We need a teleoperated robot hand for exhibitions and university demos: three digits on a two-axis wrist, on a pedestal that bolts to a table. An operator wears a glove and the hand copies it, so it has to look quick. Digit joints should do 1200 deg/s, the wrist 360 deg/s nodding and 720 deg/s swinging. It picks up light props, 0.2 kg at most, shared by the three tips, and each tip should push 4 N in short bursts. Every digit joint, moved alone, should go 80 degrees either way from straight; the wrist should nod 25 degrees and swing 40, each way. Make the digits 90 to 120 mm from first joint to tip, with the tips reaching at least 270 mm ahead of the nod axis. Keep play at a fingertip under 2 mm. The operator also needs to feel the load, so each digit joint must report its torque.

It works indoors, in half-hour demos several times a day. The table has M8 holes on a 130 x 200 mm pattern, with 180 x 260 mm free for the foot, and the hand must not touch the table in any posture. Keep it under 5 kg without cables, since one person sets it up. The drives, computer and 24 V supply sit in a separate cabinet, so it has to unplug. If somebody hits the stop button the arm may sink, but it mustn't drop, and the nod axis's end stops mustn't trap a finger. If a digit dies at a show, we want to swap that digit, not the hand.

We'll build about ten a year. We have CNC mills and lathes, a saw, a surface grinder, a small press and 3D printers. Local firms do laser cutting, bending, castings, moulded rubber, gears, heat treatment, anodising and circuit boards.

# The design

**What the loads come to**

A third of the payload is 0.07 kg, or 0.7 N per tip. The 4 N burst is the harder case: on a 45 mm tip link it needs 0.18 N m at the last joint. The half-hour demos mean that holding loads must stay within rated torque, with peak torque kept for bursts.

The nod axis carries most. I estimate 0.9 kg of hand at 0.19 m, 0.85 kg of forearm at 0.08 m and the payload at 0.32 m: 1.7 + 0.7 + 0.6 = 3.0 N m. The swing axis sees about 0.5 N m with the digits up and the hand tilted 45 degrees.

**Motors in the digits, not behind the wrist**

Tendons would keep the digits light. But 0.18 N m on a pulley of 6 mm radius is a 30 N pull, and the lines of six joints would cross both wrist axes, with stretch and friction that blur speed and torque sensing. So each joint gets its own small servo with a 50:1 strain wave gear.

The base servo runs about 53 mm back from its nose. Three of them laid along the joint axes would make the hand about 160 mm wide. I stand them square to the palm instead and turn the drive through mitre gears, which lets the digits sit 36 mm apart.

The tip servo lies inside the first link. It ends 47.5 mm behind the tip axis, and the solid base of the link's fork takes 12.3 mm, so a 62 mm link just holds both. A third joint would add another such link and take the digit to about 170 mm. Two joints give 62 + 45 = 107 mm.

**A palm that the digits close onto**

A straight digit points forward out of the palm. Bent back it stands up like an open hand; bent the other way it closes over the palm. The outer two fan out by 10 degrees.

An opposed thumb below the palm would give a true fingertip pinch. Its actuator would end 68 mm behind its joint, though, and swing into the wrist plate's corners, whose front is 65 mm back. Clearing them needs a longer wrist and more nod torque. I accept gripping against the palm.

The controller keeps base angle + tip angle / 3 under 88 degrees. A fist then stops at 58 degrees at the base, with the dome 4.4 mm off the palm.

**The base joint: gears, bearings and a side knock**

The base servo gives 0.29 N m rated and 0.9 peak; the tip servo 0.07 and 0.21. The gears have 16 teeth, module 0.8 and 0.6. At the base, 0.9 N m on a 5.5 mm mean radius is 164 N on the teeth, or about 285 MPa at the tooth root. That calls for case-hardened 16MnCr5, lapped in pairs with a dry film.

The bearing beside the gear takes about 80 % of that force plus some separating load, against a static rating of 225 N. It is 4 x 9 x 2.5 mm, in an ear 11 mm wide.

An oval 0.6 mm plate presses on the outer ring of nine of the twelve bearings. A spacer is ground so that the bearings stand 0.03 mm proud, which removes end play. On the tip joint's far side a thicker closed guard does this and covers the sensor lead. Shims behind the pinion set 0.05 mm of backlash.

Flanges with ears and the forks are 7075. A sideways blow that stalls the swing drive at its 3.3 N m peak is 55 N on a tip 60 mm off its axis. That puts about 91 MPa into the base fork's 9.2 x 4.4 mm neck, and 317 N on a base bearing.

**Feeling the load**

Each fork's neck carries strain gauges on both bending faces, wired as a full bridge. Rated torque strains the base neck by about 140 millionths, only 1.4 mV from a 5 V bridge. A six-channel amplifier with a gain of 201 therefore sits behind the finger bracket and sends out about 0.27 V.

**Wrist and pedestal**

The swing unit is a flat 50:1 servo, 1.5 N m rated. The same unit could not hold 3.0 N m at the nod axis, so that gets the next size, 100:1, 4.2 N m rated and 11 peak. Both have cross roller bearings.

The nod servo sits between two 6 mm cheeks and drives the near arm plate. The far arm plate runs on a pivot in a floating bearing, so it does not fight the servo's own bearing.

Without the motor's rotor, an overrun at 360 deg/s carries ½ x 0.065 kg m² x 6.28² = 1.3 J. Two pins on the far arm plate run in blind pockets of the far cheek, between polyurethane buffers. The plate covers the pockets, so no finger gets in.

**Making ten a year**

Ten hands mean ten of each cheek and thirty of most digit parts. That suits milling and turning from plate and bar, without moulds or dies. Structural plates are 6061, black anodised. The pedestal walls are sawn flat bar with tapped edges. Flat thrust plates and the palm back are laser-cut.

**Cables that must cross up to four moving axes**

The loom leaves two panel sockets in the pedestal's rear wall, passes a sleeve and clip, and makes one free loop beside the forearm for both wrist axes. Each first link's wires cross the base joint in one 2.6 mm sleeve, potted at both ends. The tip gauges' lead runs through the hollow tip shaft, where bending the joint only twists it.

**Assembly and swapping a digit**

Gear and fork go between the ears keyed together, and the shaft is pressed through both. Spacer, bearings and plates follow from outside. A base servo enters from behind with its pinion on two screws, so the shim can be tried in the finished joint. In the pedestal the slope wall goes on last, as the service cover.

To swap a digit, open the seven plugs, cut the leads' ties, undo two palm screws and lift the three digits out on their bracket. Two more screws and two gauge plugs free one digit.

**Check against the brief**

- Speeds: the servos' top speeds only equal the 1200, 360 and 720 deg/s asked; whether they hold under load is to be worked out from their torque curves and tested.
- Payload: met when cradled: 0.03 of 0.07 N m rated at a tip joint, 3.0 of 4.2 at the nod axis. Held by friction alone, three tips at 1.56 N steady against the palm need a friction coefficient of 0.21. The tips are bare anodised metal, so this is to be tested, and rubber pads added if they slip.
- Tip force: met, 0.21 / 0.045 = 4.7 N.
- Travel: met, 88 degrees toward the palm for a base joint and 90 for the rest, but not both joints fully curled together; nod 32 up and 28 down; swing 45.
- Digit length and reach: met, 107 mm, and 310 mm for the splayed outer digits.
- Fingertip play: about 1.3 mm of the 2 mm from both gear pairs when new, but the total isn't shown: the servos' lost motion, wrist included, is to be added; wear to be tested.
- Torque reporting: provided at all six joints; calibration to be tested.
- Table clearance: met in every posture it can hold, about 46 mm at the worst, with both wrist axes on their stops and the nod axis 210 mm up. A full-speed overrun squeezes the nod buffers by about 9 degrees more, which leaves about 11 mm. With the lower nod stop at 35 degrees, like the upper one, the worst posture would leave only 30 mm, and in an overrun an outer digit stretched down could just touch the table. The lower stop therefore sits at 31: at about 225 mm of reach that lifts the tip by 16 mm, and the 28 degrees of downward nod that remain still exceed the 25 asked. The 1.3 J behind that squeeze leaves out the arm's weight, which adds 3.0 N m x 0.157 rad = 0.5 J on the way down, and the motor's rotor, whose inertia counts 10,000-fold through the gear. The tip touches at about 12 degrees of squeeze, so clearance in an overrun isn't shown: the whole energy is to be worked out, the buffers stiffened if need be, and the squeeze measured.
- Foot: met, 160 x 230 mm on the given holes.
- Mass: met on an estimate of 4.1 kg for the hand, wrist and pedestal. The barriers aren't counted: they weigh far more, but they stand apart and are carried one at a time; the buyer has yet to agree to that.
- Unplugging: met, two sockets.
- Stop button: there is no brake. The stop contactor's break contacts short the wrist motors' phases, and I expect a sink of about 25 deg/s; to be worked out from the motors' data and tested.
- Finger traps: met at the nod stops, behind a 1 mm gap. The swing stops and the digits' bevel gears are open and can pinch, so hands stay off while it is powered. Visitors won't keep to that, so each hand needs bought crowd barriers, not in the model yet, rigid and 1.1 m high, which stand on the floor on every side open to visitors. The fingertips reach 0.35 m from the nod axis, and I allow 1.5 m for somebody who leans over, 1.85 m in all. The barriers must therefore stand 1.9 m from that axis, and the drives stay off until they are closed, by a gate switch still to be added. The buyer must be asked for the space.
- Half-hour demos: not shown; each axis's rms torque over a demo is to be worked out against its rating, and heat and the leads' flexing life tested.
- Digit swap: met. A tip servo alone is slower, because its leads are potted.

The weakest spot is the base bearing. That 317 N is 1.4 times its static rating and may mark the races. The 11 mm ear leaves only 1 mm beside the seat, so a larger bearing means a wider knuckle. Before release, either that is drawn or the swing drive's peak is capped at 2.3 N m, which keeps the bearing to 225 N.

design.py (build123d, millimetres) builds the pieces and their assembly, and ends with product, the parts list, where each made piece names the folder of its shop programs. Its other words: bodies: what moves as one, the first standing still; joins: how the copies of a body hold; joints: a tree, each at 0 in the pose drawn; stops: copies that meet at the end of a range; couples: gears, screws, belts and cables; cables: drawn only; order: each copy with the way it comes from, and how far; show: about six seconds of the product at work; stands: false if it is held, hung or bolted down; mounted: what a wall, door or bench holds; yearly: how many are made in a year; spec: the ratings, loads, sizes and flows of such a product; drives: what moves each axis; tools: tool points with their payload. Part 1 of 3:

FILE: design.py
"""Three-digit teleoperated robot hand on a two-axis wrist and a pedestal.

Digit, hand and forearm frames have X across the hand, Y to its back and Z forward, along a straight digit.
"""
from math import acos, cos, degrees, hypot, pi, radians, sin, sqrt, tan
from types import SimpleNamespace

from build123d import *


PITCH, SWING = 17, -7
DIGITS = {"thumb": (30, 90), "middle": (-78, 11), "index": (-79, 25)}  # base joint, tip joint
BEND, SWING_TRAVEL, PITCH_TRAVEL = 90, 50, 35  # each way; the wrist's is to its stops, which the controller keeps 5 and 3 degrees from
PITCH_DOWN = 31  # the lower pitch stop sits further in than the upper: at 35 an overrun could bring a stretched digit down to the table
CURL_LIMIT = 88  # the controller keeps base + tip / 3 under this, so a fist stops at 58 degrees, 3.4 short of the palm

# ---- Threads and small features
PITCH_OF = {1.6: 0.35, 2: 0.4, 2.5: 0.45, 3: 0.5, 4: 0.7, 5: 0.8}
CLEAR = {1.6: 1.8, 2: 2.2, 2.5: 2.9, 3: 3.4, 4: 4.5}
SUNK_HEAD = 2.24  # ISO 10642 head, in diameters
LEAD_IN, EDGE, FINE_EDGE = 0.3, 0.5, 0.15
SLIP, TIGHT = 0.02, 0.02  # comes off a pilot; comes off the hole of a pressed dowel or shaft
SLIDE = 0.01  # play of a bearing ring in its seat and on its journal, and of a pinion on its shaft

# ---- Digit
LINK, TIP_LINK = 62, 45
DIGIT_PITCH, FAN = 36, 10
TUBE_D, TUBE_BORE, TUBE_END = 20.5, 18.3, 51.5
CAP_D, CAP_BORE, CAP_SEAT, CAP_DRILL, CAP_DEPTH = 17, 14.6, 10, 14.5, 30
NEAR_SCREWS, FAR_SCREWS = (10.5, 14.5), (40, 46)  # side screws, from the link's own axis
SIDE_HEAD, SIDE_MOUTH, SIDE_SCREW, SIDE_TAP, SIDE_SUNK = 3, 3.6, 3, 3, 0.2
EAR_W, EAR_NOSE, EAR_R, EAR_GAP = 11, 7.5, 5, 0.3  # the ears reach inward to this gap from the gear's back
THRUST_T, PLATE_EYE, PLATE_SCREWS = 0.6, 5.8, 6  # a plain plate over each bearing locates the joint both ways: 55 N sideways shifts the gear by 0.04
BEARING_D, BEARING_W, INNER_RING, OUTER_RING = 9, 2.5, 5.2, 7.5  # L-940, static rating 225 N; a base joint's peak torque puts 138 N on its gear's bearing
PRELOAD = 0.03  # each bearing stands proud of its ear, and the ears spring apart for 23 N; the spacer is made long and ground to the measured stack
SHAFT_D, SHAFT_BORE, SHAFT_SHORT = 4, 2.5, 0.05
JOURNAL = SHAFT_D - SLIDE
PRESS_BORE = JOURNAL - TIGHT  # gear and fork are pressed on, so that they have no play; each fit bears over twice the peak torque
KEY_FLAT, KEY_DEPTH, KEY_RELIEF = 2.6, 0.8, 0.1  # a step in the fork's neck keys into a flat on the gear's toe, where no tooth meshes
SPACER_BORE, SPACER_L = 4.1, 3.8
LEAD_HOLE, LEAD_WELL, SHAFT_EYE = 1.2, (2, 4), 2  # the tip gauge's lead runs from a well down the neck, potted, into the shaft
COLLAR_FLAT = 2.2  # on the tip shaft's collar, in line with its eye; the press punch holds the shaft by it
NOTCH_W, NOTCH_AT = 3, (7, 5.7, 10)  # the link's leads leave along the joint's axis, by a notch in the tube's rim
BEAD_R, BEAD_FILL = 2.8, 1  # sealant pots them there, and fills the tube over the fork's base to just past its middle
LOOP_SLEEVE, SLEEVE_GRIP = 2.6, 4.5  # their polyurethane sleeve, and how far each of its ends lies in sealant
FORK_T, FORK_BASE, NECK_T, NECK_R = 8, 12.3, 4.4, 1.6
GAUGE, GAUGE_AT = (2.6, 3.8, 0.15), 5  # a twin grid on each bending face of the neck; the four grids are a full bridge
COAT_T, COAT_SIDE, COAT_SPAN = 0.5, 0.8, (3.2, 7)  # the seal over gauges, tabs and jumpers: on the faces, on the far side, along the neck
TERMINAL, TERMINAL_AT = (6, 12, 0.6), 25  # the gauges' fine leads are soldered to the board's here
TEETH, PRESSURE, ADDENDUM, DEDENDUM, BACKLASH = 16, 20, 1, 1.2, 0.05  # the lapped teeth run on dry lubricant
SHIM_T = 0.3  # behind the pinion; chosen by trial, each step of 0.02 takes 0.01 off the backlash

# The two joints of a digit. ear: half the width over the ears; toe, hub_end: from the gears' cone centre
BASE = SimpleNamespace(ear=10.5, module=0.8, toe=4.2, hub_d=11, hub_end=14, drive_d=5, drive_flat=2, shim_d=10, set_d=2.5, set_l=3, set_at=10.6,
                       boss_d=7.2, start=8, seat=TUBE_BORE, skin=TUBE_D, gap=13.6, arms=24, wired=False)
TIP = SimpleNamespace(ear=8.6, module=0.6, toe=3.3, hub_d=8.2, hub_end=9.2, drive_d=4, drive_flat=1.5, shim_d=8, set_d=2, set_l=2.5, set_at=7.3,
                      boss_d=6.4, start=8.3, seat=CAP_BORE, skin=CAP_D, gap=9.6, arms=17.5, wired=True)
for j in (BASE, TIP):
    j.pitch_r = j.module * TEETH / 2
    j.back = 2 * j.pitch_r - j.hub_d / 2
    j.inside = j.back + EAR_GAP
    j.ear_t = j.ear - j.inside
    j.stack = j.ear + PRELOAD - BEARING_W  # to the bearings' inner faces; the shaft's collar reaches from there to the gear's back
    j.boss_end = j.stack - SPACER_L  # the fork's boss reaches from the gear's toe to the spacer
    j.neck_w = j.boss_end + j.toe + KEY_DEPTH
    j.middle = j.boss_end - j.neck_w / 2
    j.half_shaft = j.ear - SHAFT_SHORT

# Digit root, behind the base axis
FRAME, FRAME_CORNER, FLANGE_FRONT, FLANGE_BACK, HOUSING_BACK = 21, 1, 11.5, 19, 31
FLANGE_BORE, HOUSING_BORE, FRAME_SCREWS, HOUSING_TAP = 15, 17.2, 8.5, 5.3  # the flange alone centres the actuator, which stands clear of the housing's bore
SPIGOT_D, SPIGOT_L, SPIGOT_SEAT = 19, 1.2, 1.4  # the housing's spigot, and the depth of its recess in the flange
MOUND_R, MOUND_L, MOUND_Y, MOUND_Z = 4.3, 2.3, 1.5, 26.5  # sealant on the housing, which holds the link's leads and their plug
LOOP_RISE, PLUG_RISE, PLUG_SEAT = 37, 20, (2.5, 2.5)  # degrees at which sleeve and plug leave it; where the plug begins
LEAD_CORNER = 5  # the flange's corner is cut away where the link's leads pass
TAB_T, TAB_END, TAB_CORNER, TAB_ROW, TAB_SCREWS, TAB_DOWEL = 3.2, 19.5, 2, 15, 5.25, 2
RSF5 = SimpleNamespace(nose=14.8, pilot=17, square=20.4, flange=4.5, d=20, motor=56, end=68)

# Ring flange, behind the tip axis
COLLAR, COLLAR_BACK, RING_BACK, LUG_END = 9.5, LINK - TUBE_END, 13, 24.5
RING_BORE, RING_SCREWS = 11, 7.3
RING_LEAD, EAR_NOTCH = (6.4, 4.7), (3.3, 4)  # the tip gauge's lead enters the link by a notch in the far ear's root (floor, length) and a hole
GUARD_T, GUARD_END, GUARD_R = 1.5, 9.3, 1  # the tip joint's far plate is thicker and closed, and covers that lead
GUARD_GROOVE, GUARD_WAY = (1.5, 0.9), [(0, 0), (5.9, 3.9), (7.8, 3.9)]  # width and depth; its way from the shaft, past the rear screw, to the notch
RSF3 = SimpleNamespace(nose=10, d=13, flange=6.5, corners=18, end=47.5)

# ---- Hand, from the middle digit's base axis
PLATE = 6
PALM_FRONT, PALM_R = 11, 1.5
PALM_BACK = PALM_FRONT + PLATE
PALM_HALF, PALM_TOP, PALM_FOOT = 55.5, -14, -86.5
PALM_SIDE = [(19.5, PALM_FOOT, 8), (PALM_HALF, -48.5, 8), (PALM_HALF, -20, 6), (48.5, PALM_TOP, 6)]  # x, y, corner radius
REBATE_Y, REBATE = -20.5, 3.5  # room for the digits' tabs
HUB_SEAT = 1
BRACKET_HALF, BRACKET_T, BRACKET_FOOT, SEAT_FOOT, SEAT_R = 46.5, 12, -35, -20, 4  # bracket
BRACKET_SCREWS = [(s * 27, -30) for s in (-1, 1)]
BRACKET_DOWELS = [(s * 40, -28) for s in (-1, 1)]
DOWEL_D, DOWEL_L, DOWEL_IN = 3, 8, 3
WALL_T, WALL_L, WALL_TOP, WALL_FOOT, WALL_BEVELS, WALL_ROWS = 8, 40, -22, -47, (1.5, 3), (-28, -41)
WALL_X = PALM_HALF - WALL_T / 2
WALL_SCREWS = [(s * WALL_X, y) for s in (-1, 1) for y in WALL_ROWS]
BACK_T, BACK_R, BACK_GAP = 2, 3, 2  # palm back
ANCHOR_AT, ANCHOR_WEB, TIE_SLOT = (-41, -29), 7, (7.5, 2)  # two slots for the tie that anchors the loom to the hand
AMPLIFIER_COLUMNS, GAUGE_PLUG_Y, LOOM_PLUG_Y = (38.5, 29.5, 12.5, -12.5, -29.5, -38.5), 8, -7
BOARD, BOARD_R, BOARD_Y, BOARD_SCREWS, BOARD_GAP = (88, 23, 1.6), 1, -23.5, 21, 4  # gauge amplifier
TAP_DEPTH = {2.5: 6, 3: 9, 4: 11}

# ---- Wrist and forearm, from the pitch axis
SWING_Y, SWING_Z, HAND_Y, HAND_Z = 26, 144, 60, 61
HUB_D, HUB_BORE, HUB_FLOOR, HUB_LIP, HUB_EYE, HUB_SCREWS = 47, 32, 8, 1.5, 8, 39.5
HUB_L = HAND_Z - PALM_BACK + HUB_SEAT
# Harmonic Drive FHA-8C and FHA-11C faces. seat: output face to mounting face
FHA8 = SimpleNamespace(square=50, length=48.5, seat=10, flange=7, pilot=46, mount=58, output=33.5, circle=25.5, screw=3, hollow=6.2, notch=9)
FHA11 = SimpleNamespace(square=60, length=56, seat=8, flange=7, pilot=52, mount=70, output=41, circle=33, screw=4, hollow=8, notch=10.5)
OUTPUT_TAP, OUTPUT_SUNK = 5, 1  # depth of both outputs' threads; the pitch output's screws lie below the plate's face, and enter by 4
ARM_INSIDE, ARM_R = 32, 32
ARM_X = ARM_INSIDE + PLATE / 2
ARM_END, WRIST_H, WRIST_ROWS = SWING_Z - FHA8.seat, 52, 17
ARM_TOP = [(92, WRIST_H, 8), (72, 26, 8), (54, 26, 8), (42, 33, 4)]  # dips where the loom crosses it
ARM_SEAT, ARM_EYE = 1, 12
COVER_T, COVER_SPIGOT, COVER_SCREWS, COVER_TURN = 2.5, 2, 53, 14
PIVOT_FLANGE, PIVOT_T, PIVOT_SPIGOT, PIVOT_BORE, PIVOT_SCREWS = 36, 3, 17, 8, 26  # far side
PIVOT_FLOAT = 0.3  # all round the spigot: the pivot centres itself in its bearing, and its screws are tightened last
PIVOT_BEARING = (15, 24, 5)  # 6802; it floats in the far cheek, so that the actuator alone locates the forearm
# The pitch stops lie shut in between the far cheek and its arm plate: two opposite pins, each in a pocket with a buffer at both ends.
# A pair of buffers takes the 1.3 J of an overrun at full speed in 9 degrees, with 470 N on each pin and 7 N m on the gear.
STOP_R, STOP_PIN, STOP_PROUD, STOP_POCKET = 22, (6, 12), 0.5, (9, 5)  # the pocket's width and depth
BUFFER_W, BUFFER_HEEL, BUFFER_TURN = 7.5, 11, 66  # a buffer has room to bulge; its round heel keys into the pocket's end, so many degrees from the middle at the upper stop
SWING_BUFFER, BUFFER_REACH = (8, 3, 9), 29  # two of them meet the palm back's lower edge, this far out
BAR_D, BAR_AT = 10, (85, 4)  # cross bar between the arm plates

# ---- Pedestal, from the pitch axis; x runs back and y up
CHEEK_INSIDE, HEAD, LEAN, COLUMN_H = 25, 30, 20, 200
FRONT_AT, FRONT_L, THROAT, KNEE = (6, -69), 139, -44, -150
NAPE, BULGE, SLOPE_FROM, SLOPE_L = (HEAD, -22), (112, -108), 10, 74
HEEL, TOE, REAR_H = 90, 15, 112  # foot
CHEEK = [(-HEAD, HEAD, 6), (-HEAD, -HEAD, 6), *[(FRONT_AT[0] + (FRONT_AT[1] - y) * tan(radians(LEAN)), y, r) for y, r in ((THROAT, 12), (KNEE, 25))],
         (TOE, -COLUMN_H, 0), (HEEL, -COLUMN_H, 0), (HEEL, -155, 20), (*BULGE, 50), (*NAPE, 12), (HEAD, HEAD, 6)]
FRONT_ROWS, SLOPE_ROWS, REAR_ROWS = (10, 68, 126), (12, 52), (12, 56, 100)
FOOT_SCREWS = (24, 40, 62, 78)
FRONT_DOWELS, FOOT_DOWELS = (20, 116), (32, 70)  # they tie both cheeks to the front wall, and the near one to the base plate
DOWEL_SLOT = 3.5  # a cheek's upper dowel places it; the lower one only clocks it, in a slot this long that takes up the scatter of their distance
BASE_PLATE, BASE_R, TABLE_BOLTS, TABLE_HOLE = (160, 230, 10), 10, (130, 200), 9  # M8 table bolts
SOCKET_ROWS, SOCKET_HOLE, SOCKET_SCREWS, SOCKET_FLANGE, SOCKET_REAR = (33, 79), 33.5, 31.75, (39.7, 2.5), 9  # MIL-DTL-38999 series III, shell 21
CLIP_AT, CLIP_ACCESS = (14, -35), 7  # screw of the loom's clip, and its access hole in the far cheek
PITCH_Z = BASE_PLATE[2] + COLUMN_H

UP = (Align.CENTER, Align.CENTER, Align.MIN)
DOWN = (Align.CENTER, Align.CENTER, Align.MAX)
FLIP, TO_LEFT, TO_RIGHT = Rot(0, 180, 0), Rot(0, -90, 0), Rot(0, 90, 0)  # Z turned backward, to -X, to +X


# ---- Places of holes: Z points out of the face
def on_top(points, z):
    return [Pos(x, y, z) for x, y in points]


def on_bottom(points, z):
    return [Pos(x, y, z) * FLIP for x, y in points]


def on_sides(x, points):
    """The same holes (y, z) in the faces at -x and +x."""
    return [Pos(s * x, y, z) * Rot(0, s * 90, 0) for s in (-1, 1) for y, z in points]


def on_circle(d, count, start=0):
    return [(d / 2 * cos(a), d / 2 * sin(a)) for a in (radians(start + 360 * k / count) for k in range(count))]


def along_link(r, stations):
    return on_sides(r, [(0, z) for z in stations])


def joint_sides(x):
    """On a joint's axis: the gear's side, then the far side."""
    return [Pos(-x, 0, 0) * TO_LEFT, Pos(x, 0, 0) * TO_RIGHT]


def ear_holes(j):
    return along_link(j.ear, (-PLATE_SCREWS, PLATE_SCREWS))


def gauge_places(j):
    return [Pos(j.middle, s * NECK_T / 2, GAUGE_AT) * Rot(-s * 90, 0, 90) for s in (-1, 1)]


def wall_holes(rows):
    return on_sides(CHEEK_INSIDE, [(y, -PLATE / 2) for y in rows])


def wall_place(corner, heading):
    """A pedestal wall whose outer face starts at a point of the cheek's outline and runs along it; Z points outward."""
    along = Vector(0, *heading).normalized()
    return Pos(0, corner[0], corner[1]) * Plane((0, 0, 0), x_dir=(-1, 0, 0), z_dir=Vector(-1, 0, 0).cross(along)).location


FRAME_HOLES = [(s * FRAME_SCREWS, s * FRAME_SCREWS) for s in (-1, 1)]  # the actuator's screws; the flange's take the other diagonal
FLANGE_HOLES = [(-x, y) for x, y in FRAME_HOLES]
TAB_HOLES = [(s * TAB_SCREWS, -TAB_ROW) for s in (-1, 1)]
RING_HOLES = [(0, s * RING_SCREWS) for s in (-1, 1)]
PLATE_HOLES = [(s * PLATE_SCREWS, 0) for s in (-1, 1)]
LUG_STATIONS = [z - LINK for z in FAR_SCREWS]
NOTCH = Pos(NOTCH_AT) * TO_RIGHT
LOOP_INLET = Pos(0, MOUND_Y, 0) * Rot(LOOP_RISE, 0, 0) * Pos(0, 0, -MOUND_R)  # in the mound, whose Z points backward
PLUG_PLACE = Pos(0, *PLUG_SEAT) * Rot(-PLUG_RISE, 0, 0)
ROOTS = [Pos(s * DIGIT_PITCH, 0, 0) * Rot(0, s * FAN, 0) for s in (-1, 0, 1)]  # in the hand
SEAT_TAPS = [root * p for root in ROOTS for p in on_top(TAB_HOLES, -FLANGE_BACK)]
SEAT_DOWELS = [root * Pos(0, -TAB_ROW, -FLANGE_BACK) for root in ROOTS]
BOARD_HOLES = [(s * BOARD_SCREWS, BOARD_Y) for s in (-1, 1)]
HUB_HOLES = on_circle(HUB_SCREWS, 4, 45)
PALM_SCREWS = BRACKET_SCREWS + WALL_SCREWS + [(x, y - HAND_Y) for x, y in HUB_HOLES]
WRIST_SCREWS = [(s * ARM_X, t * WRIST_ROWS) for s in (-1, 1) for t in (-1, 1)]
WRIST_DOWELS = [(s * ARM_X, 0) for s in (-1, 1)]
ARM_END_TAPS = [Pos(ARM_END, SWING_Y + t * WRIST_ROWS, PLATE / 2) * TO_RIGHT for t in (-1, 1)]
ARM_END_DOWEL = Pos(ARM_END, SWING_Y, PLATE / 2) * TO_RIGHT
COVER_HOLES, PIVOT_HOLES = on_circle(COVER_SCREWS, 4, COVER_TURN), on_circle(PIVOT_SCREWS, 3)
SWING_BUFFERS = [tuple(Vector(s * BUFFER_REACH, HAND_Y + WALL_FOOT - SWING_BUFFER[0] / 2).rotate(Axis.Z, -s * SWING_TRAVEL))[:2] for s in (-1, 1)]
STOP_PINS = on_circle(2 * STOP_R, 2)
PITCH_BUFFERS = [Rot(0, 0, turn) * side for side in (Pos(0, 0, PLATE) * Rot(180, 0, 0), Rot(0, 0, PITCH_DOWN - PITCH_TRAVEL) * Pos(0, 0, PLATE - STOP_POCKET[1])) for turn in (180, 0)]  # the pair of the upper stop, then of the lower
SLOPE = (Vector(*BULGE) - Vector(*NAPE)).normalized()
SLOPE_END = Vector(*NAPE) + SLOPE * (SLOPE_FROM + SLOPE_L)
WALLS = [(wall_place(FRONT_AT, (sin(radians(LEAN)), -cos(radians(LEAN)))), FRONT_ROWS),
         (wall_place((SLOPE_END.X, SLOPE_END.Y), (-SLOPE.X, -SLOPE.Y)), SLOPE_ROWS),
         (wall_place((HEEL, -COLUMN_H), (0, 1)), REAR_ROWS)]
CHEEK_HOLES = [(p.Y, p.Z) for p in ((place * Pos(0, y, -PLATE / 2)).position for place, rows in WALLS for y in rows)]
CHEEK_DOWELS = [tuple((WALLS[0][0] * Pos(0, y, -PLATE / 2)).position)[1:] for y in FRONT_DOWELS]
FOOT_TAPS, FOOT_REAMS = ([Pos(x, -COLUMN_H, PLATE / 2) * Rot(90, 0, 0) for x in row] for row in (FOOT_SCREWS, FOOT_DOWELS))
BASE_DOWELS = [(-CHEEK_INSIDE - PLATE / 2, y) for y in FOOT_DOWELS]
FOOT_HOLES = [(s * (CHEEK_INSIDE + PLATE / 2), y) for s in (-1, 1) for y in FOOT_SCREWS]
TABLE_HOLES = [(s * TABLE_BOLTS[0] / 2, t * TABLE_BOLTS[1] / 2) for s in (-1, 1) for t in (-1, 1)]
SOCKET_HOLES = [(s * SOCKET_SCREWS / 2, t * SOCKET_SCREWS / 2) for s in (-1, 1) for t in (-1, 1)]
SOCKET_TAPS = [(x, y + row) for row in SOCKET_ROWS for x, y in SOCKET_HOLES]


def mount_holes(unit):
    return on_circle(unit.mount, 4, 45)


def output_holes(unit):
    return on_circle(unit.circle, 6)


# ---- Features that many pieces share
def drill(places, d, depth, mouth=0):
    """Holes, with a 90 degree countersink or lead-in that is mouth across."""
    with Locations(*places):
        Cylinder(d / 2, depth, align=DOWN, mode=Mode.SUBTRACT)
        if mouth:
            Cone(d / 2, mouth / 2, (mouth - d) / 2, align=DOWN, mode=Mode.SUBTRACT)


def core_depth(d, depth):
    return depth + 3 * PITCH_OF[d]


def tap(places, d, depth):
    """Blind threads, each with its tap drill's hole below it."""
    drill(places, d, depth)
    drill(places, d - PITCH_OF[d], core_depth(d, depth))


def countersink(places, d, depth, below=0):
    drill(places, CLEAR[d], depth, SUNK_HEAD * d + 2 * below)


def dowel_seats(places):
    drill(places, DOWEL_D - TIGHT, DOWEL_L - DOWEL_IN + 1)


def rounded(corners):
    """A face from corners (x, y, radius)."""
    with BuildSketch(mode=Mode.PRIVATE) as sketch:
        Polygon(*[c[:2] for c in corners], align=None)
        for x, y, r in corners:
            if r:
                fillet(sketch.vertices().sort_by_distance((x, y, 0))[0], r)
    return sketch.sketch


def arc_slot(r, middle, arc, width):
    """A round-ended slot along a circle about the origin."""
    with BuildSketch(mode=Mode.PRIVATE) as sketch:
        with BuildLine(mode=Mode.PRIVATE) as line:
            CenterArc((0, 0), r, middle - arc / 2, arc)
        SlotArc(line.edge(), width)
    return sketch.sketch


def turned(profile):
    """Revolves a closed profile of (radius, z) about Z."""
    with BuildSketch(Plane.XZ, mode=Mode.PRIVATE) as section:
        Polygon(*profile, align=None)
    revolve(section.sketch, Axis.Z)


def sleeve(d, bore, z0, z1, edge=0):
    """The profile of a tube with its four edges broken."""
    a, b = bore / 2, d / 2
    if not edge:
        return [(a, z0), (b, z0), (b, z1), (a, z1)]
    return [(a + edge, z0), (b - edge, z0), (b, z0 + edge), (b, z1 - edge), (b - edge, z1), (a + edge, z1), (a, z1 - edge), (a, z0 + edge)]


def press_bore(place, depth):
    drill([place], PRESS_BORE, depth, PRESS_BORE + 2 * LEAD_IN)


def bar_section(d, gap=0):
    """A bar with round ends that fits a bore d; with a gap, the two arms that are left of it."""
    with BuildSketch(mode=Mode.PRIVATE) as sketch:
        Circle(d / 2 - SLIP)
        Rectangle(d, FORK_T, mode=Mode.INTERSECT)
        if gap:
            Rectangle(gap, d, mode=Mode.SUBTRACT)
    return sketch.sketch


def add_ears(j, root):
    """Two bearing ears that reach forward from z = -root, with their seats and the threads for their plates."""
    outline = rounded([(-EAR_W / 2, -root, 0), (EAR_W / 2, -root, 0), (EAR_W / 2, EAR_NOSE, EAR_R), (-EAR_W / 2, EAR_NOSE, EAR_R)])
    for x in (-j.ear, j.inside):
        extrude(Plane.YZ.offset(x) * outline, j.ear_t)
    drill(joint_sides(j.ear), BEARING_D + SLIDE, j.ear_t, BEARING_D + 2 * LEAD_IN)
    drill(ear_holes(j), 1.6, j.ear_t)


# ---- Digit
def frame_outline(foot, corner, cut=FRAME_CORNER):
    h, c = FRAME / 2, FRAME_CORNER
    return [(-h + corner, -foot), (h - corner, -foot), (h, corner - foot), (h, h - cut), (h - cut, h), (c - h, h), (-h, h - c), (-h, corner - foot)]


def make_base_flange():
    with BuildPart() as part:
        with BuildSketch(Plane.XY.offset(-FLANGE_BACK)):
            Polygon(*frame_outline(TAB_END, TAB_CORNER, LEAD_CORNER), align=None)
        extrude(amount=FLANGE_BACK - FLANGE_FRONT)
        with Locations((0, -FRAME / 2, TAB_T - FLANGE_BACK)):
            Box(FRAME, TAB_END, FLANGE_BACK, align=(Align.CENTER, Align.MAX, Align.MIN), mode=Mode.SUBTRACT)
        add_ears(BASE, FLANGE_FRONT)
        drill(on_bottom([(0, 0)], -FLANGE_BACK), SPIGOT_D, SPIGOT_SEAT, SPIGOT_D + 2 * FINE_EDGE)
        drill(on_bottom([(0, 0)], SPIGOT_SEAT - FLANGE_BACK), FLANGE_BORE, FLANGE_BACK - FLANGE_FRONT - SPIGOT_SEAT, FLANGE_BORE + 2 * LEAD_IN)
        drill(on_top(FLANGE_HOLES, -FLANGE_FRONT), CLEAR[2], FLANGE_BACK - FLANGE_FRONT)
        countersink(on_top(TAB_HOLES, TAB_T - FLANGE_BACK), 3, TAB_T)
        drill(on_top([(0, -TAB_ROW)], TAB_T - FLANGE_BACK), TAB_DOWEL + SLIP, TAB_T)
    return part.part


def make_actuator_housing():
    length = HOUSING_BACK - FLANGE_BACK
    with BuildPart() as part:
        with BuildSketch():
            Polygon(*frame_outline(FRAME / 2, FRAME_CORNER), align=None)
        extrude(amount=length)
        with Locations((0, 0, length)):
            Cylinder(SPIGOT_D / 2 - SLIP, SPIGOT_L, align=UP)
        chamfer(part.edges().sort_by(Axis.Z)[-1], LEAD_IN)
        drill([FLIP], HOUSING_BORE, length + SPIGOT_L, HOUSING_BORE + 2 * LEAD_IN)
        drill(on_top(FLANGE_HOLES + FRAME_HOLES, length), 2 - PITCH_OF[2], length)
        tap(on_top(FLANGE_HOLES, length) + on_bottom(FRAME_HOLES, 0), 2, HOUSING_TAP)
    return part.part


def make_thrust_plate():
    with BuildPart() as part:
        with BuildSketch():
            RectangleRounded(2 * EAR_NOSE, EAR_W, EAR_R)
            Circle(PLATE_EYE / 2, mode=Mode.SUBTRACT)
            with Locations(*PLATE_HOLES):
                Circle(CLEAR[1.6] / 2, mode=Mode.SUBTRACT)
        extrude(amount=THRUST_T)
    return part.part


def guard_outline():
    y = EAR_W / 2
    return rounded([(-EAR_NOSE, -y, EAR_R), (GUARD_END, -y, GUARD_R), (GUARD_END, y, GUARD_R), (-EAR_NOSE, y, EAR_R)])


def make_lead_guard():
    width, depth = GUARD_GROOVE
    with BuildPart() as part:
        extrude(guard_outline(), GUARD_T)
        with BuildSketch():
            Circle(PLATE_EYE / 2)
            for start, end in zip(GUARD_WAY, GUARD_WAY[1:]):
                SlotCenterPoint((Vector(start) + Vector(end)) / 2, end, width)
        extrude(amount=depth, mode=Mode.SUBTRACT)
        drill(on_top(PLATE_HOLES, GUARD_T), CLEAR[1.6], GUARD_T)
    return part.part


def shaft_profile(j):
    """From the far end to the gear's; the shaft is pressed in until its collar meets the gear."""
    r, collar, end, c = JOURNAL / 2, INNER_RING / 2, j.half_shaft, LEAD_IN
    return [(r - c, -end), (r, c - end), (r, j.back), (collar, j.back), (collar, j.stack), (r, j.stack), (r, end - c), (r - c, end)]


def make_shaft(j):
    end = j.half_shaft
    with BuildPart() as part:
        turned([(0, -end), *shaft_profile(j), (0, end)])
        drill([Pos(0, 0, end), Pos(0, 0, -end) * FLIP], SHAFT_BORE, end, SHAFT_BORE + 2 * FINE_EDGE)
        if j.wired:
            drill([Pos(JOURNAL / 2, 0, -j.middle) * TO_RIGHT], SHAFT_EYE, JOURNAL / 2)
            with Locations((COLLAR_FLAT, 0, 0)):
                Box(INNER_RING, INNER_RING, end, align=(Align.MIN, Align.CENTER, Align.MIN), mode=Mode.SUBTRACT)
    return part.part


def make_base_shaft():
    return make_shaft(BASE)


def make_tip_shaft():
    return make_shaft(TIP)


def make_spacer():
    with BuildPart() as part:
        turned(sleeve(INNER_RING, SPACER_BORE, 0, SPACER_L))
    return part.part


def on_back_cone(j, height):
    """(radius, z) of the point on a mitre gear's heel that lies so many modules above the pitch cone."""
    step = height * j.module / sqrt(2)
    return j.pitch_r + step, j.pitch_r - step


def toe_scale(j):
    return j.toe / on_back_cone(j, ADDENDUM)[1]


def flank(j, height):
    """The point of a tooth gap's flank on the heel at that height: the involute of the back cone's spur gear, wrapped round the cone."""
    pitch_r, alpha = j.pitch_r * sqrt(2), radians(PRESSURE)
    roll = acos(min(pitch_r * cos(alpha) / (pitch_r + height * j.module), 1))
    angle = (pi * j.module + BACKLASH) / (4 * j.pitch_r) + sqrt(2) * (tan(roll) - roll - tan(alpha) + alpha)
    r, z = on_back_cone(j, height)
    return Vector(r * cos(angle), r * sin(angle), z)


def tooth_gap(j):
    """One gap, centred on +X; all its lines run to the cone centre."""
    with BuildPart(mode=Mode.PRIVATE) as gap:
        for reach in (0.5, 1.15):
            plane = Plane((reach * j.pitch_r, 0, reach * j.pitch_r), x_dir=(1, 0, -1), z_dir=(1, 0, 1))
            rays = [flank(j, h) for h in (-DEDENDUM, -0.7, 0.3, ADDENDUM + 0.2)]
            root, foot, middle, crest = (plane.to_local_coords(p * (2 * reach * j.pitch_r / (p.X + p.Z))) for p in rays)
            with BuildSketch(plane):
                with BuildLine():
                    Polyline((foot.X, -foot.Y), (root.X, -root.Y), (root.X, root.Y), (foot.X, foot.Y))
                    ThreePointArc((foot.X, foot.Y), (middle.X, middle.Y), (crest.X, crest.Y))
                    Line((crest.X, crest.Y), (crest.X, -crest.Y))
                    ThreePointArc((crest.X, -crest.Y), (middle.X, -middle.Y), (foot.X, -foot.Y))
                make_face()
        loft(ruled=True)
    return gap.part


def cone_profile(j):
    """Toe, crest and back of the toothed cone."""
    r, z = on_back_cone(j, ADDENDUM)
    return [(r * toe_scale(j), j.toe), (r, z), (j.hub_d / 2, j.back)]


def pinion_recess(j):
    return tuple(v * toe_scale(j) for v in on_back_cone(j, -DEDENDUM))


def make_pinion(j):
    bore, (r, z) = j.drive_d / 2, pinion_recess(j)
    with BuildPart() as part:
        turned([(bore, z), (r, z), *cone_profile(j), (j.hub_d / 2, j.hub_end - LEAD_IN), (j.hub_d / 2 - LEAD_IN, j.hub_end),
                (bore + LEAD_IN, j.hub_end), (bore, j.hub_end - LEAD_IN)])
        gap = tooth_gap(j)
        with PolarLocations(0, TEETH):
            add(gap, mode=Mode.SUBTRACT)
        drill([Pos(j.hub_d / 2, 0, j.set_at) * TO_RIGHT], j.set_d, j.hub_d / 2)
    return part.part


def make_gear(j):
    with BuildPart() as part:
        turned([(0, j.toe), *cone_profile(j), (0, j.back)])
        gap = tooth_gap(j)
        with PolarLocations(0, TEETH):
            add(gap, mode=Mode.SUBTRACT)
        press_bore(Pos(0, 0, j.back), j.back)
        with Locations((KEY_FLAT, 0, j.toe + KEY_DEPTH + KEY_RELIEF)):
            Box(j.hub_d, 2 * j.hub_d, j.toe, align=(Align.MIN, Align.CENTER, Align.MAX), mode=Mode.SUBTRACT)
    return part.part


def make_base_pinion():
    return make_pinion(BASE)


def make_tip_pinion():
    return make_pinion(TIP)


def make_base_gear():
    return make_gear(BASE)


def make_tip_gear():
    return make_gear(TIP)


def neck_outline(j):
    """Ring boss and gauged neck, seen along the shaft, down to the front of the fork's base."""
    with BuildSketch(mode=Mode.PRIVATE) as sketch:
        Circle(j.boss_d / 2)
        Rectangle(NECK_T, j.start, align=(Align.CENTER, Align.MIN))
        with Locations((0, j.start)):
            Rectangle(FORK_T, FORK_BASE - j.start, align=(Align.CENTER, Align.MIN))
        fillet([v for v in sketch.vertices() if abs(abs(v.X) - NECK_T / 2) < 0.01], NECK_R)
    return sketch.sketch


def make_fork(j):
    with BuildPart() as part:
        extrude(Plane.XY.offset(j.start) * bar_section(j.seat), FORK_BASE - j.start)
        extrude(Plane.XY.offset(FORK_BASE) * bar_section(j.seat, j.gap), j.arms - FORK_BASE)
        extrude(Plane.YZ.offset(j.boss_end) * neck_outline(j), -j.neck_w)
        with Locations((-j.toe, 0, KEY_FLAT + SLIP)):
            Box(KEY_DEPTH, j.boss_d, j.boss_d, align=(Align.MAX, Align.CENTER, Align.MAX), mode=Mode.SUBTRACT)
        press_bore(Pos(-j.toe, 0, 0) * TO_LEFT, j.neck_w)
        if j.wired:
            well, depth = LEAD_WELL
            drill([Pos(j.middle, 0, FORK_BASE)], well, depth)
            drill([Pos(j.middle, 0, FORK_BASE - depth)], LEAD_HOLE, FORK_BASE - depth, well)
        tap(along_link(j.seat / 2, NEAR_SCREWS), 2, SIDE_TAP)
    return part.part


def make_link_fork():
    return make_fork(BASE)


def make_tip_fork():
    return make_fork(TIP)


def side_holes(j, stations):
    drill(along_link(j.skin / 2, stations), CLEAR[2], 2, SIDE_MOUTH)


def make_link_tube():
    with BuildPart() as part:
        turned(sleeve(TUBE_D, TUBE_BORE, BASE.start, TUBE_END, LEAD_IN))
        side_holes(BASE, NEAR_SCREWS + FAR_SCREWS)
        with BuildSketch(Plane(NOTCH)):
            SlotCenterPoint((NOTCH_W / 2, 0), (0, 0), NOTCH_W)
        extrude(amount=NOTCH_W, both=True, mode=Mode.SUBTRACT)
    return part.part


def lead_way(mode):
    """The notch in the far ear's root, and the hole from there into the link."""
    floor, length = EAR_NOTCH
    with Locations((TIP.inside, floor, -COLLAR)):
        Box(TIP.ear_t, EAR_W / 2 - floor, length, align=Align.MIN, mode=mode)
    with Locations((*RING_LEAD, -COLLAR)):
        Cylinder(LEAD_HOLE / 2, RING_BACK - COLLAR, align=DOWN, mode=mode)


def make_ring_flange():
    spigot, bore = TUBE_BORE / 2 - SLIP, RING_BORE / 2
    with BuildPart() as part:
        turned([(bore, -LUG_END), (spigot - LEAD_IN, -LUG_END), (spigot, LEAD_IN - LUG_END), (spigot, -COLLAR_BACK),
                (TUBE_D / 2, -COLLAR_BACK), (TUBE_D / 2, -COLLAR), (bore, -COLLAR)])
        with BuildSketch(Plane.XY.offset(-LUG_END)):  # leaves two lugs for the tube's screws
            Rectangle(TUBE_D, TUBE_D)
            Rectangle(TUBE_D, FORK_T, mode=Mode.SUBTRACT)
            Rectangle(BASE.gap, TUBE_D)
        extrude(amount=LUG_END - RING_BACK, mode=Mode.SUBTRACT)
        add_ears(TIP, COLLAR)
        drill(on_top(RING_HOLES, -COLLAR), CLEAR[1.6], RING_BACK - COLLAR)
        lead_way(Mode.SUBTRACT)
        drill(along_link(TUBE_BORE / 2, LUG_STATIONS), 2, SIDE_TAP)
    return part.part


def make_fingertip_cap():
    r, bore, drilled, z0 = CAP_D / 2, CAP_BORE / 2, CAP_DRILL / 2, TIP.start
    with BuildPart() as part:
        with BuildSketch(Plane.XZ):
            with BuildLine():
                Polyline((0, TIP_LINK), (0, z0 + CAP_DEPTH + drilled / tan(radians(59))), (drilled, z0 + CAP_DEPTH), (drilled, z0 + CAP_SEAT), (bore, z0 + CAP_SEAT),
                         (bore, z0 + LEAD_IN), (bore + LEAD_IN, z0), (r - LEAD_IN, z0), (r, z0 + LEAD_IN), (r, TIP_LINK - r))
                CenterArc((0, TIP_LINK - r), r, 0, 90)
            make_face()
        revolve(axis=Axis.Z)
        side_holes(TIP, NEAR_SCREWS)
    return part.part


# ---- Hand
def seat_line():
    """The bracket's front, seen from above, as corners (x, z, radius): a seat square to each digit."""
    centre = (ROOTS[2] * Pos(0, 0, -FLANGE_BACK)).position
    slope = tan(radians(FAN))
    half = [(FRAME / 2 + 2, -FLANGE_BACK, SEAT_R), (FRAME / 2 + 5, -PALM_BACK, 0), (centre.X - (-PALM_BACK - centre.Z) / slope, -PALM_BACK, 0),
            (BRACKET_HALF, centre.Z - (BRACKET_HALF - centre.X) * slope, 0)]
    return [(-x, z, r) for x, z, r in reversed(half)] + half


def make_finger_bracket():
    back, top = -PALM_BACK - BRACKET_T, -FRAME / 2
    with BuildPart() as part:
        with Locations((0, BRACKET_FOOT, back)):
            Box(2 * BRACKET_HALF, SEAT_FOOT - BRACKET_FOOT, BRACKET_T, align=(Align.CENTER, Align.MIN, Align.MIN))
        seats = rounded([(-BRACKET_HALF, back, 0), (BRACKET_HALF, back, 0), *reversed(seat_line())])
        extrude(Plane.XZ.offset(-top) * seats, top - SEAT_FOOT)
        drill(SEAT_TAPS + on_top(BRACKET_SCREWS, -PALM_BACK), 3, BRACKET_T)
        drill(SEAT_DOWELS, TAB_DOWEL - TIGHT, BRACKET_T)
        drill(on_top(BRACKET_DOWELS, -PALM_BACK), DOWEL_D - TIGHT, BRACKET_T)
        tap(on_bottom(BOARD_HOLES, back), 2.5, TAP_DEPTH[2.5])
    return part.part


def palm_outline():
    return rounded(PALM_SIDE + [(-x, y, r) for x, y, r in reversed(PALM_SIDE)])


def make_palm():
    with BuildPart() as part:
        extrude(palm_outline(), PLATE)
        fillet(part.edges().group_by(Axis.Z)[-1], PALM_R)
        with Locations((0, REBATE_Y, 0)):
            Box(3 * PALM_HALF, -REBATE_Y, REBATE, align=(Align.CENTER, Align.MIN, Align.MIN), mode=Mode.SUBTRACT)
        drill(on_bottom([(0, -HAND_Y)], 0), HUB_D, HUB_SEAT)
        drill(on_bottom(BRACKET_DOWELS, 0), DOWEL_D + SLIP, DOWEL_IN + 0.5)
        countersink(on_top(PALM_SCREWS, PLATE), 3, PLATE)
    return part.part


def wall_section():
    t, (top, foot) = WALL_T / 2, WALL_BEVELS
    return [(-t, WALL_FOOT), (t - foot, WALL_FOOT), (t, WALL_FOOT + foot), (t, WALL_TOP - top), (t - top, WALL_TOP), (-t, WALL_TOP)]


PALM_WALL_TAPS = on_top([(0, y) for y in WALL_ROWS], WALL_L / 2) + on_bottom([(0, y) for y in WALL_ROWS], -WALL_L / 2)


def make_palm_wall():
    with BuildPart() as part:
        with BuildSketch():
            Polygon(*wall_section(), align=None)
        extrude(amount=WALL_L / 2, both=True)
        tap(PALM_WALL_TAPS, 3, TAP_DEPTH[3])
    return part.part


def make_palm_back():
    with BuildPart() as part:
        with BuildSketch():
            with Locations((0, (WALL_TOP + WALL_FOOT) / 2)):
                RectangleRounded(2 * PALM_HALF, WALL_TOP - WALL_FOOT, BACK_R)
            with Locations((0, -HAND_Y)):
                Circle(HUB_D / 2 + BACK_GAP, mode=Mode.SUBTRACT)
            with Locations(*WALL_SCREWS):
                Circle(CLEAR[3] / 2, mode=Mode.SUBTRACT)
            with Locations(ANCHOR_AT), GridLocations(ANCHOR_WEB + TIE_SLOT[1], 1, 2, 1):
                SlotOverall(*TIE_SLOT, rotation=90, mode=Mode.SUBTRACT)
        extrude(amount=BACK_T)
    return part.part


def make_amplifier_board():
    with BuildPart() as part:
        with BuildSketch():
            RectangleRounded(*BOARD[:2], BOARD_R)
            with GridLocations(2 * BOARD_SCREWS, 1, 2, 1):
                Circle(2.7 / 2, mode=Mode.SUBTRACT)
        extrude(amount=BOARD[2])
    return part.part


# ---- Wrist and forearm
def make_wrist_hub():
    r, bore, lip, c = HUB_D / 2 - SLIP, HUB_BORE / 2, FHA8.output / 2, LEAD_IN
    with BuildPart() as part:
        turned([(HUB_EYE / 2, 0), (lip, 0), (lip, c - HUB_LIP), (lip + c, -HUB_LIP), (r - EDGE, -HUB_LIP), (r, EDGE - HUB_LIP), (r, HUB_L - c), (r - c, HUB_L),
                (bore + c, HUB_L), (bore, HUB_L - c), (bore, HUB_FLOOR), (HUB_EYE / 2, HUB_FLOOR)])
        drill(on_top(output_holes(FHA8), HUB_FLOOR), CLEAR[3], HUB_FLOOR)
        tap(on_top(HUB_HOLES, HUB_L), 3, TAP_DEPTH[3])
    return part.part


def make_wrist_plate():
    with BuildPart() as part:
        Box(2 * (ARM_INSIDE + PLATE), WRIST_H, PLATE, align=UP)
        chamfer(part.edges().group_by(Axis.Z)[-1], EDGE)
        drill([FLIP], FHA8.pilot, PLATE, FHA8.pilot + 2 * LEAD_IN)
        drill(on_top(mount_holes(FHA8) + SWING_BUFFERS, PLATE), 3, PLATE)
        drill(on_top(WRIST_SCREWS, PLATE), CLEAR[3], PLATE)
        drill(on_top(WRIST_DOWELS, PLATE), DOWEL_D + SLIP, PLATE)
    return part.part


def arm_outline():
    """The slanted arm plate: round about the pitch axis, square to the swing axis at its front."""
    def touch(x, y, side):
        reach = hypot(x, y)
        return tuple(Vector(x, y).rotate(Axis.Z, side * degrees(acos(ARM_R / reach))) * (ARM_R / reach))[:2]

    upper, lower = touch(*ARM_TOP[-1][:2], 1), touch(ARM_END, 0, -1)
    with BuildSketch(mode=Mode.PRIVATE) as sketch:
        with BuildLine():
            Polyline(lower, (ARM_END, 0), (ARM_END, WRIST_H), *[c[:2] for c in ARM_TOP], upper)
            ThreePointArc(upper, (-ARM_R, 0), lower)
        make_face()
        for x, y, r in ARM_TOP:
            fillet(sketch.vertices().sort_by_distance((x, y, 0))[0], r)
    return sketch.sketch


def make_near_arm_plate():
    with BuildPart() as part:
        extrude(arm_outline(), PLATE)
        drill([FLIP], FHA11.output, ARM_SEAT)
        drill([FLIP], ARM_EYE, PLATE)
        countersink(on_top(output_holes(FHA11), PLATE), 4, PLATE, OUTPUT_SUNK)
        countersink(on_top([BAR_AT], PLATE), 4, PLATE)
        drill(on_top(COVER_HOLES, PLATE), 3, PLATE)
        tap(ARM_END_TAPS, 3, TAP_DEPTH[3])
        dowel_seats([ARM_END_DOWEL])
    return part.part


def make_far_arm_plate():
    with BuildPart() as part:
        extrude(arm_outline(), PLATE)
        drill([FLIP], PIVOT_SPIGOT + 2 * PIVOT_FLOAT, PLATE, PIVOT_SPIGOT + 2 * (PIVOT_FLOAT + LEAD_IN))
        countersink(on_bottom([BAR_AT], 0), 4, PLATE)
        drill(on_top(PIVOT_HOLES, PLATE), 4, PLATE)
        drill(on_bottom(STOP_PINS, 0), STOP_PIN[0] - TIGHT, PLATE, STOP_PIN[0] + 2 * LEAD_IN)
        tap(ARM_END_TAPS, 3, TAP_DEPTH[3])
        dowel_seats([ARM_END_DOWEL])
    return part.part


def cover_profile():
    spigot, c = ARM_EYE / 2 - SLIP, LEAD_IN
    return [(0, -COVER_SPIGOT), (spigot - c, -COVER_SPIGOT), (spigot, c - COVER_SPIGOT), (spigot, 0), (ARM_R, 0), (ARM_R, COVER_T - EDGE), (ARM_R - EDGE, COVER_T), (0, COVER_T)]


def make_hub_cover():
    with BuildPart() as part:
        turned(cover_profile())
        countersink(on_top(COVER_HOLES, COVER_T), 3, COVER_T)
    return part.part


PIVOT_NECK = ARM_INSIDE - CHEEK_INSIDE  # through the arm plate, up to the bearing


def pivot_profile():
    bore, journal, spigot, r, c = PIVOT_BORE / 2, (PIVOT_BEARING[0] + 0.01) / 2, PIVOT_SPIGOT / 2, PIVOT_FLANGE / 2, LEAD_IN
    end = PIVOT_NECK + PIVOT_BEARING[2]
    return [(bore, end), (journal - c, end), (journal, end - c), (journal, PIVOT_NECK), (spigot - c, PIVOT_NECK), (spigot, PIVOT_NECK - c), (spigot, 0),
            (r, 0), (r, EDGE - PIVOT_T), (r - EDGE, -PIVOT_T), (bore, -PIVOT_T)]


def make_pivot():
    with BuildPart() as part:
        turned(pivot_profile())
        drill(on_bottom(PIVOT_HOLES, -PIVOT_T), CLEAR[4], PIVOT_T)
    return part.part


def make_cross_bar():
    with BuildPart() as part:
        Cylinder(BAR_D / 2, 2 * ARM_INSIDE)
        chamfer(part.edges().filter_by(GeomType.CIRCLE), LEAD_IN)
        tap([Pos(0, 0, ARM_INSIDE), Pos(0, 0, -ARM_INSIDE) * FLIP], 4, TAP_DEPTH[4])
    return part.part


# ---- Pedestal
def dowel_slot():
    """For a cheek's lower dowel; it points at the upper one."""
    with BuildSketch(mode=Mode.PRIVATE) as sketch:
        with Locations(CHEEK_DOWELS[1]):
            SlotOverall(DOWEL_SLOT, DOWEL_D + SLIP, rotation=LEAN - 90)
    return sketch.sketch


def make_near_cheek():
    with BuildPart() as part:
        extrude(rounded(CHEEK), PLATE)
        drill([Pos(0, 0, PLATE)], FHA11.pilot, PLATE, FHA11.pilot + 2 * LEAD_IN)
        drill(on_top(mount_holes(FHA11), PLATE), 4, PLATE)
        drill(on_top([CLIP_AT], PLATE), 3, PLATE)
        countersink(on_bottom(CHEEK_HOLES, 0), 3, PLATE)
        drill(on_top(CHEEK_DOWELS[:1], PLATE), DOWEL_D + SLIP, PLATE)
        extrude(dowel_slot(), PLATE, mode=Mode.SUBTRACT)
        tap(FOOT_TAPS, 3, TAP_DEPTH[3])
        dowel_seats(FOOT_REAMS)
    return part.part


def on_stop_circle(angle):
    return Vector(STOP_R, 0).rotate(Axis.Z, angle)

def stop_pocket(middle):
    upper, lower = middle - BUFFER_TURN, middle + BUFFER_TURN + PITCH_DOWN - PITCH_TRAVEL
    with BuildSketch(mode=Mode.PRIVATE) as sketch:
        add(arc_slot(STOP_R, (upper + lower) / 2, lower - upper, STOP_POCKET[0]))
        with Locations(*[on_stop_circle(end) for end in (upper, lower)]):
            Circle(BUFFER_HEEL / 2)
    return sketch.sketch


def make_pitch_buffer():
    """It lies along the stop circle; its nose is hollowed to the pin."""
    nose = PITCH_TRAVEL + degrees(STOP_PIN[0] / 4 / STOP_R)
    with BuildPart() as part:
        with BuildSketch():
            Circle(STOP_R + BUFFER_W / 2)
            Circle(STOP_R - BUFFER_W / 2, mode=Mode.SUBTRACT)
            Polygon((0, 0), 2 * on_stop_circle(nose), 2 * on_stop_circle(BUFFER_TURN), align=None, mode=Mode.INTERSECT)
            with Locations(on_stop_circle(BUFFER_TURN)):
                Circle(BUFFER_HEEL / 2)
            with Locations(on_stop_circle(PITCH_TRAVEL)):
                Circle(STOP_PIN[0] / 2, mode=Mode.SUBTRACT)
        extrude(amount=STOP_POCKET[1])
    return part.part


def make_far_cheek():
    with BuildPart() as part:
        extrude(rounded(CHEEK), PLATE)
        drill([Pos(0, 0, PLATE)], PIVOT_BEARING[1] + SLIDE, PLATE, PIVOT_BEARING[1] + 2 * LEAD_IN)
        for middle in (0, 180):
            extrude(Plane.XY.offset(PLATE) * stop_pocket(middle), -STOP_POCKET[1], mode=Mode.SUBTRACT)
        drill(on_top([CLIP_AT], PLATE), CLIP_ACCESS, PLATE)
        countersink(on_top(CHEEK_HOLES, PLATE), 3, PLATE)
        drill(on_top(CHEEK_DOWELS[:1], PLATE), DOWEL_D + SLIP, PLATE)
        extrude(dowel_slot(), PLATE, mode=Mode.SUBTRACT)
        tap(FOOT_TAPS, 3, TAP_DEPTH[3])
    return part.part


def make_wall(length, rows, dowels=(), sockets=False):
    with BuildPart() as part:
        Box(2 * CHEEK_INSIDE, length, PLATE, align=(Align.CENTER, Align.MIN, Align.MAX))
        tap(wall_holes(rows), 3, TAP_DEPTH[3])
        if dowels:
            dowel_seats(wall_holes(dowels))
        if sockets:
            drill(on_top([(0, y) for y in SOCKET_ROWS], 0), SOCKET_HOLE, PLATE)
            drill(on_top(SOCKET_TAPS, 0), 3, PLATE)
    return part.part


def make_front_wall():
    return make_wall(FRONT_L, FRONT_ROWS, FRONT_DOWELS)


def make_slope_wall():
    return make_wall(SLOPE_L, SLOPE_ROWS)


def make_rear_wall():
    return make_wall(REAR_H, REAR_ROWS, sockets=True)


def make_base_plate():
    with BuildPart() as part:
        with BuildSketch():
            RectangleRounded(*BASE_PLATE[:2], BASE_R)
        extrude(amount=BASE_PLATE[2])
        drill(on_top(TABLE_HOLES, BASE_PLATE[2]), TABLE_HOLE, BASE_PLATE[2])
        countersink(on_bottom(FOOT_HOLES, 0), 3, BASE_PLATE[2])
        drill(on_bottom(BASE_DOWELS, 0), DOWEL_D + SLIP, BASE_PLATE[2])
    return part.part


# ---- Bought parts. The finger actuators lie along +Z from the gears' cone centre
OUTPUT_D, OUTPUT_L, RUN = 1.5, 3, 0.05  # shoulder in shaft diameters, its length, running gap
RACE_DEPTH, RACE_LAND = 0.25, 0.6


def output_recess(j):
    with Locations((0, 0, j.hub_end)):
        Cylinder(OUTPUT_D * j.drive_d / 2 + RUN, SHIM_T + OUTPUT_L + RUN, align=UP, mode=Mode.SUBTRACT)


def make_base_actuator():
    nose, pilot, step = (FLANGE_BORE - SLIP) / 2, (RSF5.pilot - SLIP) / 2, FLANGE_BACK + 0.5
    with BuildPart() as part:
        turned([(0, RSF5.nose), (nose, RSF5.nose), (nose, step), (pilot, step), (pilot, HOUSING_BACK), (RSF5.d / 2, HOUSING_BACK), (RSF5.d / 2, RSF5.motor), (0, RSF5.motor)])
        with BuildSketch(Plane.XY.offset(HOUSING_BACK)):
            RectangleRounded(RSF5.square, RSF5.square, 1)
        extrude(amount=RSF5.flange)
        drill(on_bottom(FLANGE_HOLES, HOUSING_BACK), CLEAR[2], RSF5.flange)
        output_recess(BASE)
    return part.part


def make_base_encoder():
    with BuildPart() as part:
        with Locations((0, 0, RSF5.motor)):
            Cylinder(RSF5.d / 2, RSF5.end - RSF5.motor, align=UP)
        fillet(part.edges().sort_by(Axis.Z)[-1], 1)
    return part.part


def make_tip_actuator():
    with BuildPart() as part:
        with BuildSketch(Plane.XY.offset(RING_BACK)):
            Rectangle(RSF3.d, RSF3.d, rotation=45)
            Circle(RSF3.corners / 2, mode=Mode.INTERSECT)
            Rectangle(RSF3.d + 0.2, RSF3.corners + 1, mode=Mode.INTERSECT)
        extrude(amount=RSF3.flange)
        body = RSF3.d / 2 - RUN
        turned([(0, RSF3.nose), ((RING_BORE - SLIP) / 2, RSF3.nose), ((RING_BORE - SLIP) / 2, RING_BACK), (body, RING_BACK), (body, RSF3.end), (0, RSF3.end)])
        drill(on_bottom(RING_HOLES, RING_BACK), 1.6, 4)
        output_recess(TIP)
    return part.part


def make_output_shaft(j):
    end, shoulder = pinion_recess(j)[1], j.hub_end + SHIM_T
    r, collar = (j.drive_d - SLIDE) / 2, OUTPUT_D * j.drive_d / 2
    with BuildPart() as part:
        turned([(0, end), (r, end), (r, shoulder), (collar, shoulder), (collar, shoulder + OUTPUT_L), (0, shoulder + OUTPUT_L)])
        with Locations((j.drive_flat, 0, 0)):
            Box(j.drive_d, j.drive_d, j.hub_end - 0.5, align=(Align.MIN, Align.CENTER, Align.MIN), mode=Mode.SUBTRACT)
    return part.part


def make_wrist_actuator(unit):
    """The case, behind the output face at z = 0."""
    corners = [(s * unit.square / 2, t * unit.square / 2) for s in (-1, 1) for t in (-1, 1)]
    with BuildPart() as part:
        with BuildSketch(Plane.XY.offset(-unit.length)):
            RectangleRounded(unit.square, unit.square, 2)
        extrude(amount=unit.length - unit.seat)
        with BuildSketch(Plane.XY.offset(-unit.length)):
            with Locations(*corners):
                RectangleRounded(2 * unit.notch, 2 * unit.notch, unit.screw)
        extrude(amount=unit.length - unit.seat - unit.flange, mode=Mode.SUBTRACT)
        with Locations((0, 0, -unit.seat)):
            Cylinder((unit.pilot - SLIP) / 2, PLATE - EDGE, align=UP)
        drill([Pos()], unit.output + 2 * RUN, 2 * PLATE + RUN)
        drill([Pos()], unit.hollow, unit.length)
        drill(on_top(mount_holes(unit), -unit.seat), CLEAR[unit.screw], unit.flange)
    return part.part


def make_wrist_output(unit):
    with BuildPart() as part:
        turned(sleeve(unit.output - SLIP, unit.hollow, -2 * PLATE, 0))
        drill(on_top(output_holes(unit), 0), unit.screw, OUTPUT_TAP)
    return part.part


def make_ring(d, bore, length):
    with BuildPart() as part:
        turned(sleeve(d, bore, 0, length))
    return part.part


def make_inner_ring():
    bore, r, w, c = SHAFT_D / 2, INNER_RING / 2, BEARING_W, RACE_LAND
    with BuildPart() as part:
        turned([(bore, 0), (r, 0), (r, c), (r - RACE_DEPTH, c), (r - RACE_DEPTH, w - c), (r, w - c), (r, w), (bore, w)])
    return part.part


def make_outer_ring():
    """Of a finger joint's bearing; balls and cage are part of it"""
    r, race, balls, w, c = BEARING_D / 2, OUTER_RING / 2, INNER_RING / 2 - RACE_DEPTH + RUN, BEARING_W, RACE_LAND + RUN
    with BuildPart() as part:
        turned([(balls, c), (race, c), (race, 0), (r, 0), (r, w), (race, w), (race, w - c), (balls, w - c)])
    return part.part


def make_pad(sizes):
    with BuildPart() as part:
        Box(*sizes, align=UP)
    return part.part


def make_lead_potting():
    """The sleeve ends in the bead; behind it, the fill grips each wire, and is too large to pass the notch."""
    tube = make_link_tube()
    with BuildPart() as part:
        with Locations((0, 0, BASE.start)):
            Cylinder(TUBE_BORE / 2, FORK_BASE - BASE.start, align=UP)
        with Locations(NOTCH):
            Sphere(BEAD_R)
        split(bisect_by=Plane.YZ.offset(-BEAD_FILL))
        split(bisect_by=Plane.ZX.offset(FORK_T / 2))
        add(tube, mode=Mode.SUBTRACT)
        drill([NOTCH * Pos(0, 0, BEAD_R)], LOOP_SLEEVE, SLEEVE_GRIP)
    return part.part


def make_plug_potting():
    """The sleeve's other end, the wires that leave it and the plug's fixed half lie in this mound."""
    plug = make_plug()
    with BuildPart() as part:
        with Locations((0, MOUND_Y, 0), (0, MOUND_Y, MOUND_L)):
            Sphere(MOUND_R)
        split(bisect_by=Plane.ZX)
        drill([LOOP_INLET * FLIP], LOOP_SLEEVE, SLEEVE_GRIP)
        add(PLUG_PLACE * plug, mode=Mode.SUBTRACT)
    return part.part


def make_fork_potting():
    """Injected by the well until it shows in the shaft's bore, it fills hole and eye, and keeps the lead off their edges."""
    eye, hole, well = ((d - SLIP) / 2 for d in (SHAFT_EYE, LEAD_HOLE, LEAD_WELL[0]))
    lead, foot, floor = GAUGE_WIRE_D / 2, SHAFT_BORE / 2, FORK_BASE - LEAD_WELL[1]
    with BuildPart() as part:
        turned([(lead, foot), (eye, foot), *[(r, sqrt((PRESS_BORE / 2) ** 2 - r ** 2) - SLIP) for r in (eye, hole)],
                (hole, floor - well + hole), (well, floor), (well, FORK_BASE), (lead, FORK_BASE)])
    return part.part


def make_ring_potting():
    with BuildPart() as part:
        lead_way(Mode.ADD)
        drill(on_bottom([RING_LEAD], -RING_BACK), GAUGE_WIRE_D, RING_BACK - COLLAR + EAR_NOTCH[1])
    return part.part


def make_gauge_coat(j):
    """Over both gauges with their tabs, and round the neck's far side over the jumpers."""
    gauge, (start, end) = make_pad(GAUGE), COAT_SPAN
    near, far, y = j.middle - GAUGE[1] / 2 - COAT_T, j.boss_end + COAT_SIDE, NECK_T / 2 + COAT_T
    with BuildPart() as part:
        extrude(Plane.XY.offset(start) * rounded([(near, -y, 0), (far, -y, COAT_SIDE), (far, y, COAT_SIDE), (near, y, 0)]), end - start)
        extrude(Plane.YZ.offset(j.boss_end) * neck_outline(j), -j.neck_w, mode=Mode.SUBTRACT)
        with Locations(*gauge_places(j)):
            add(gauge, mode=Mode.SUBTRACT)
    return part.part


def make_socket():
    side, t = SOCKET_FLANGE
    with BuildPart() as part:
        with BuildSketch():
            RectangleRounded(side, side, 4)
        extrude(amount=t)
        turned([(0, -SOCKET_REAR), (15.5, -SOCKET_REAR), (15.5, t), (17.45, t), (17.45, t + 20), (15, t + 20), (15, t + 6), (0, t + 6)])
        drill(on_top(SOCKET_HOLES, t), 3.25, t)
    return part.part


def make_dowel(d, length):
    with BuildPart() as part:
        Cylinder(d / 2, length, align=UP)
        chamfer(part.edges().filter_by(GeomType.CIRCLE), 0.2)
    return part.part


def make_screw(kind, d, length):
    """cap, button, sunk and set: ISO 4762, 7380, 10642 and 4026. pan and flat: JCIS 10-70 precision screws with a cross recess."""
    r = d / 2
    head = {"cap": [(r, 0), ({2: 1.9, 3: 2.75, 4: 3.5}.get(d), 0), ({2: 1.9, 3: 2.75, 4: 3.5}.get(d), d), (0, d)],
            "button": [(r, 0), (0.95 * d, 0), (0.95 * d, 0.1 * d), (0.75 * d, 0.37 * d), (0.4 * d, 0.55 * d), (0, 0.55 * d)],
            "sunk": [(r, r - SUNK_HEAD * r), (SUNK_HEAD * r, 0), (0, 0)],
            "set": [(r, 0), (0, 0)],
            "pan": [(r, 0), (1.2, 0), (1.2, 0.3), (0.9, 0.5), (0, 0.5)],
            "flat": [(r, r - SIDE_HEAD / 2 - 0.1), (SIDE_HEAD / 2, -0.1), (SIDE_HEAD / 2, 0), (0, 0)]}[kind]
    with BuildPart() as part:
        turned([(0, -length), (0.76 * r, -length), (r, 0.12 * d - length), *head])
        with BuildSketch(Plane.XY.offset(head[-1][1])):
            if kind in ("pan", "flat"):
                Rectangle(0.9 * d, 0.2 * d)
                Rectangle(0.2 * d, 0.9 * d)
            else:
                RegularPolygon({"cap": 0.4, "set": 0.24}.get(kind, 0.32) * d, 6, major_radius=False)
        extrude(amount=-0.3 * d if kind in ("pan", "flat") else -0.42 * d, mode=Mode.SUBTRACT)
    return part.part


# ---- Where the links stand
COLUMN = Pos(0, 0, PITCH_Z)
FOREARM = COLUMN * Rot(90 + PITCH, 0, 0)
WRIST = FOREARM * Pos(0, SWING_Y, SWING_Z)  # the swing actuator's output face
HUB = WRIST * Rot(0, 0, SWING)
HAND = HUB * Pos(0, HAND_Y, HAND_Z)
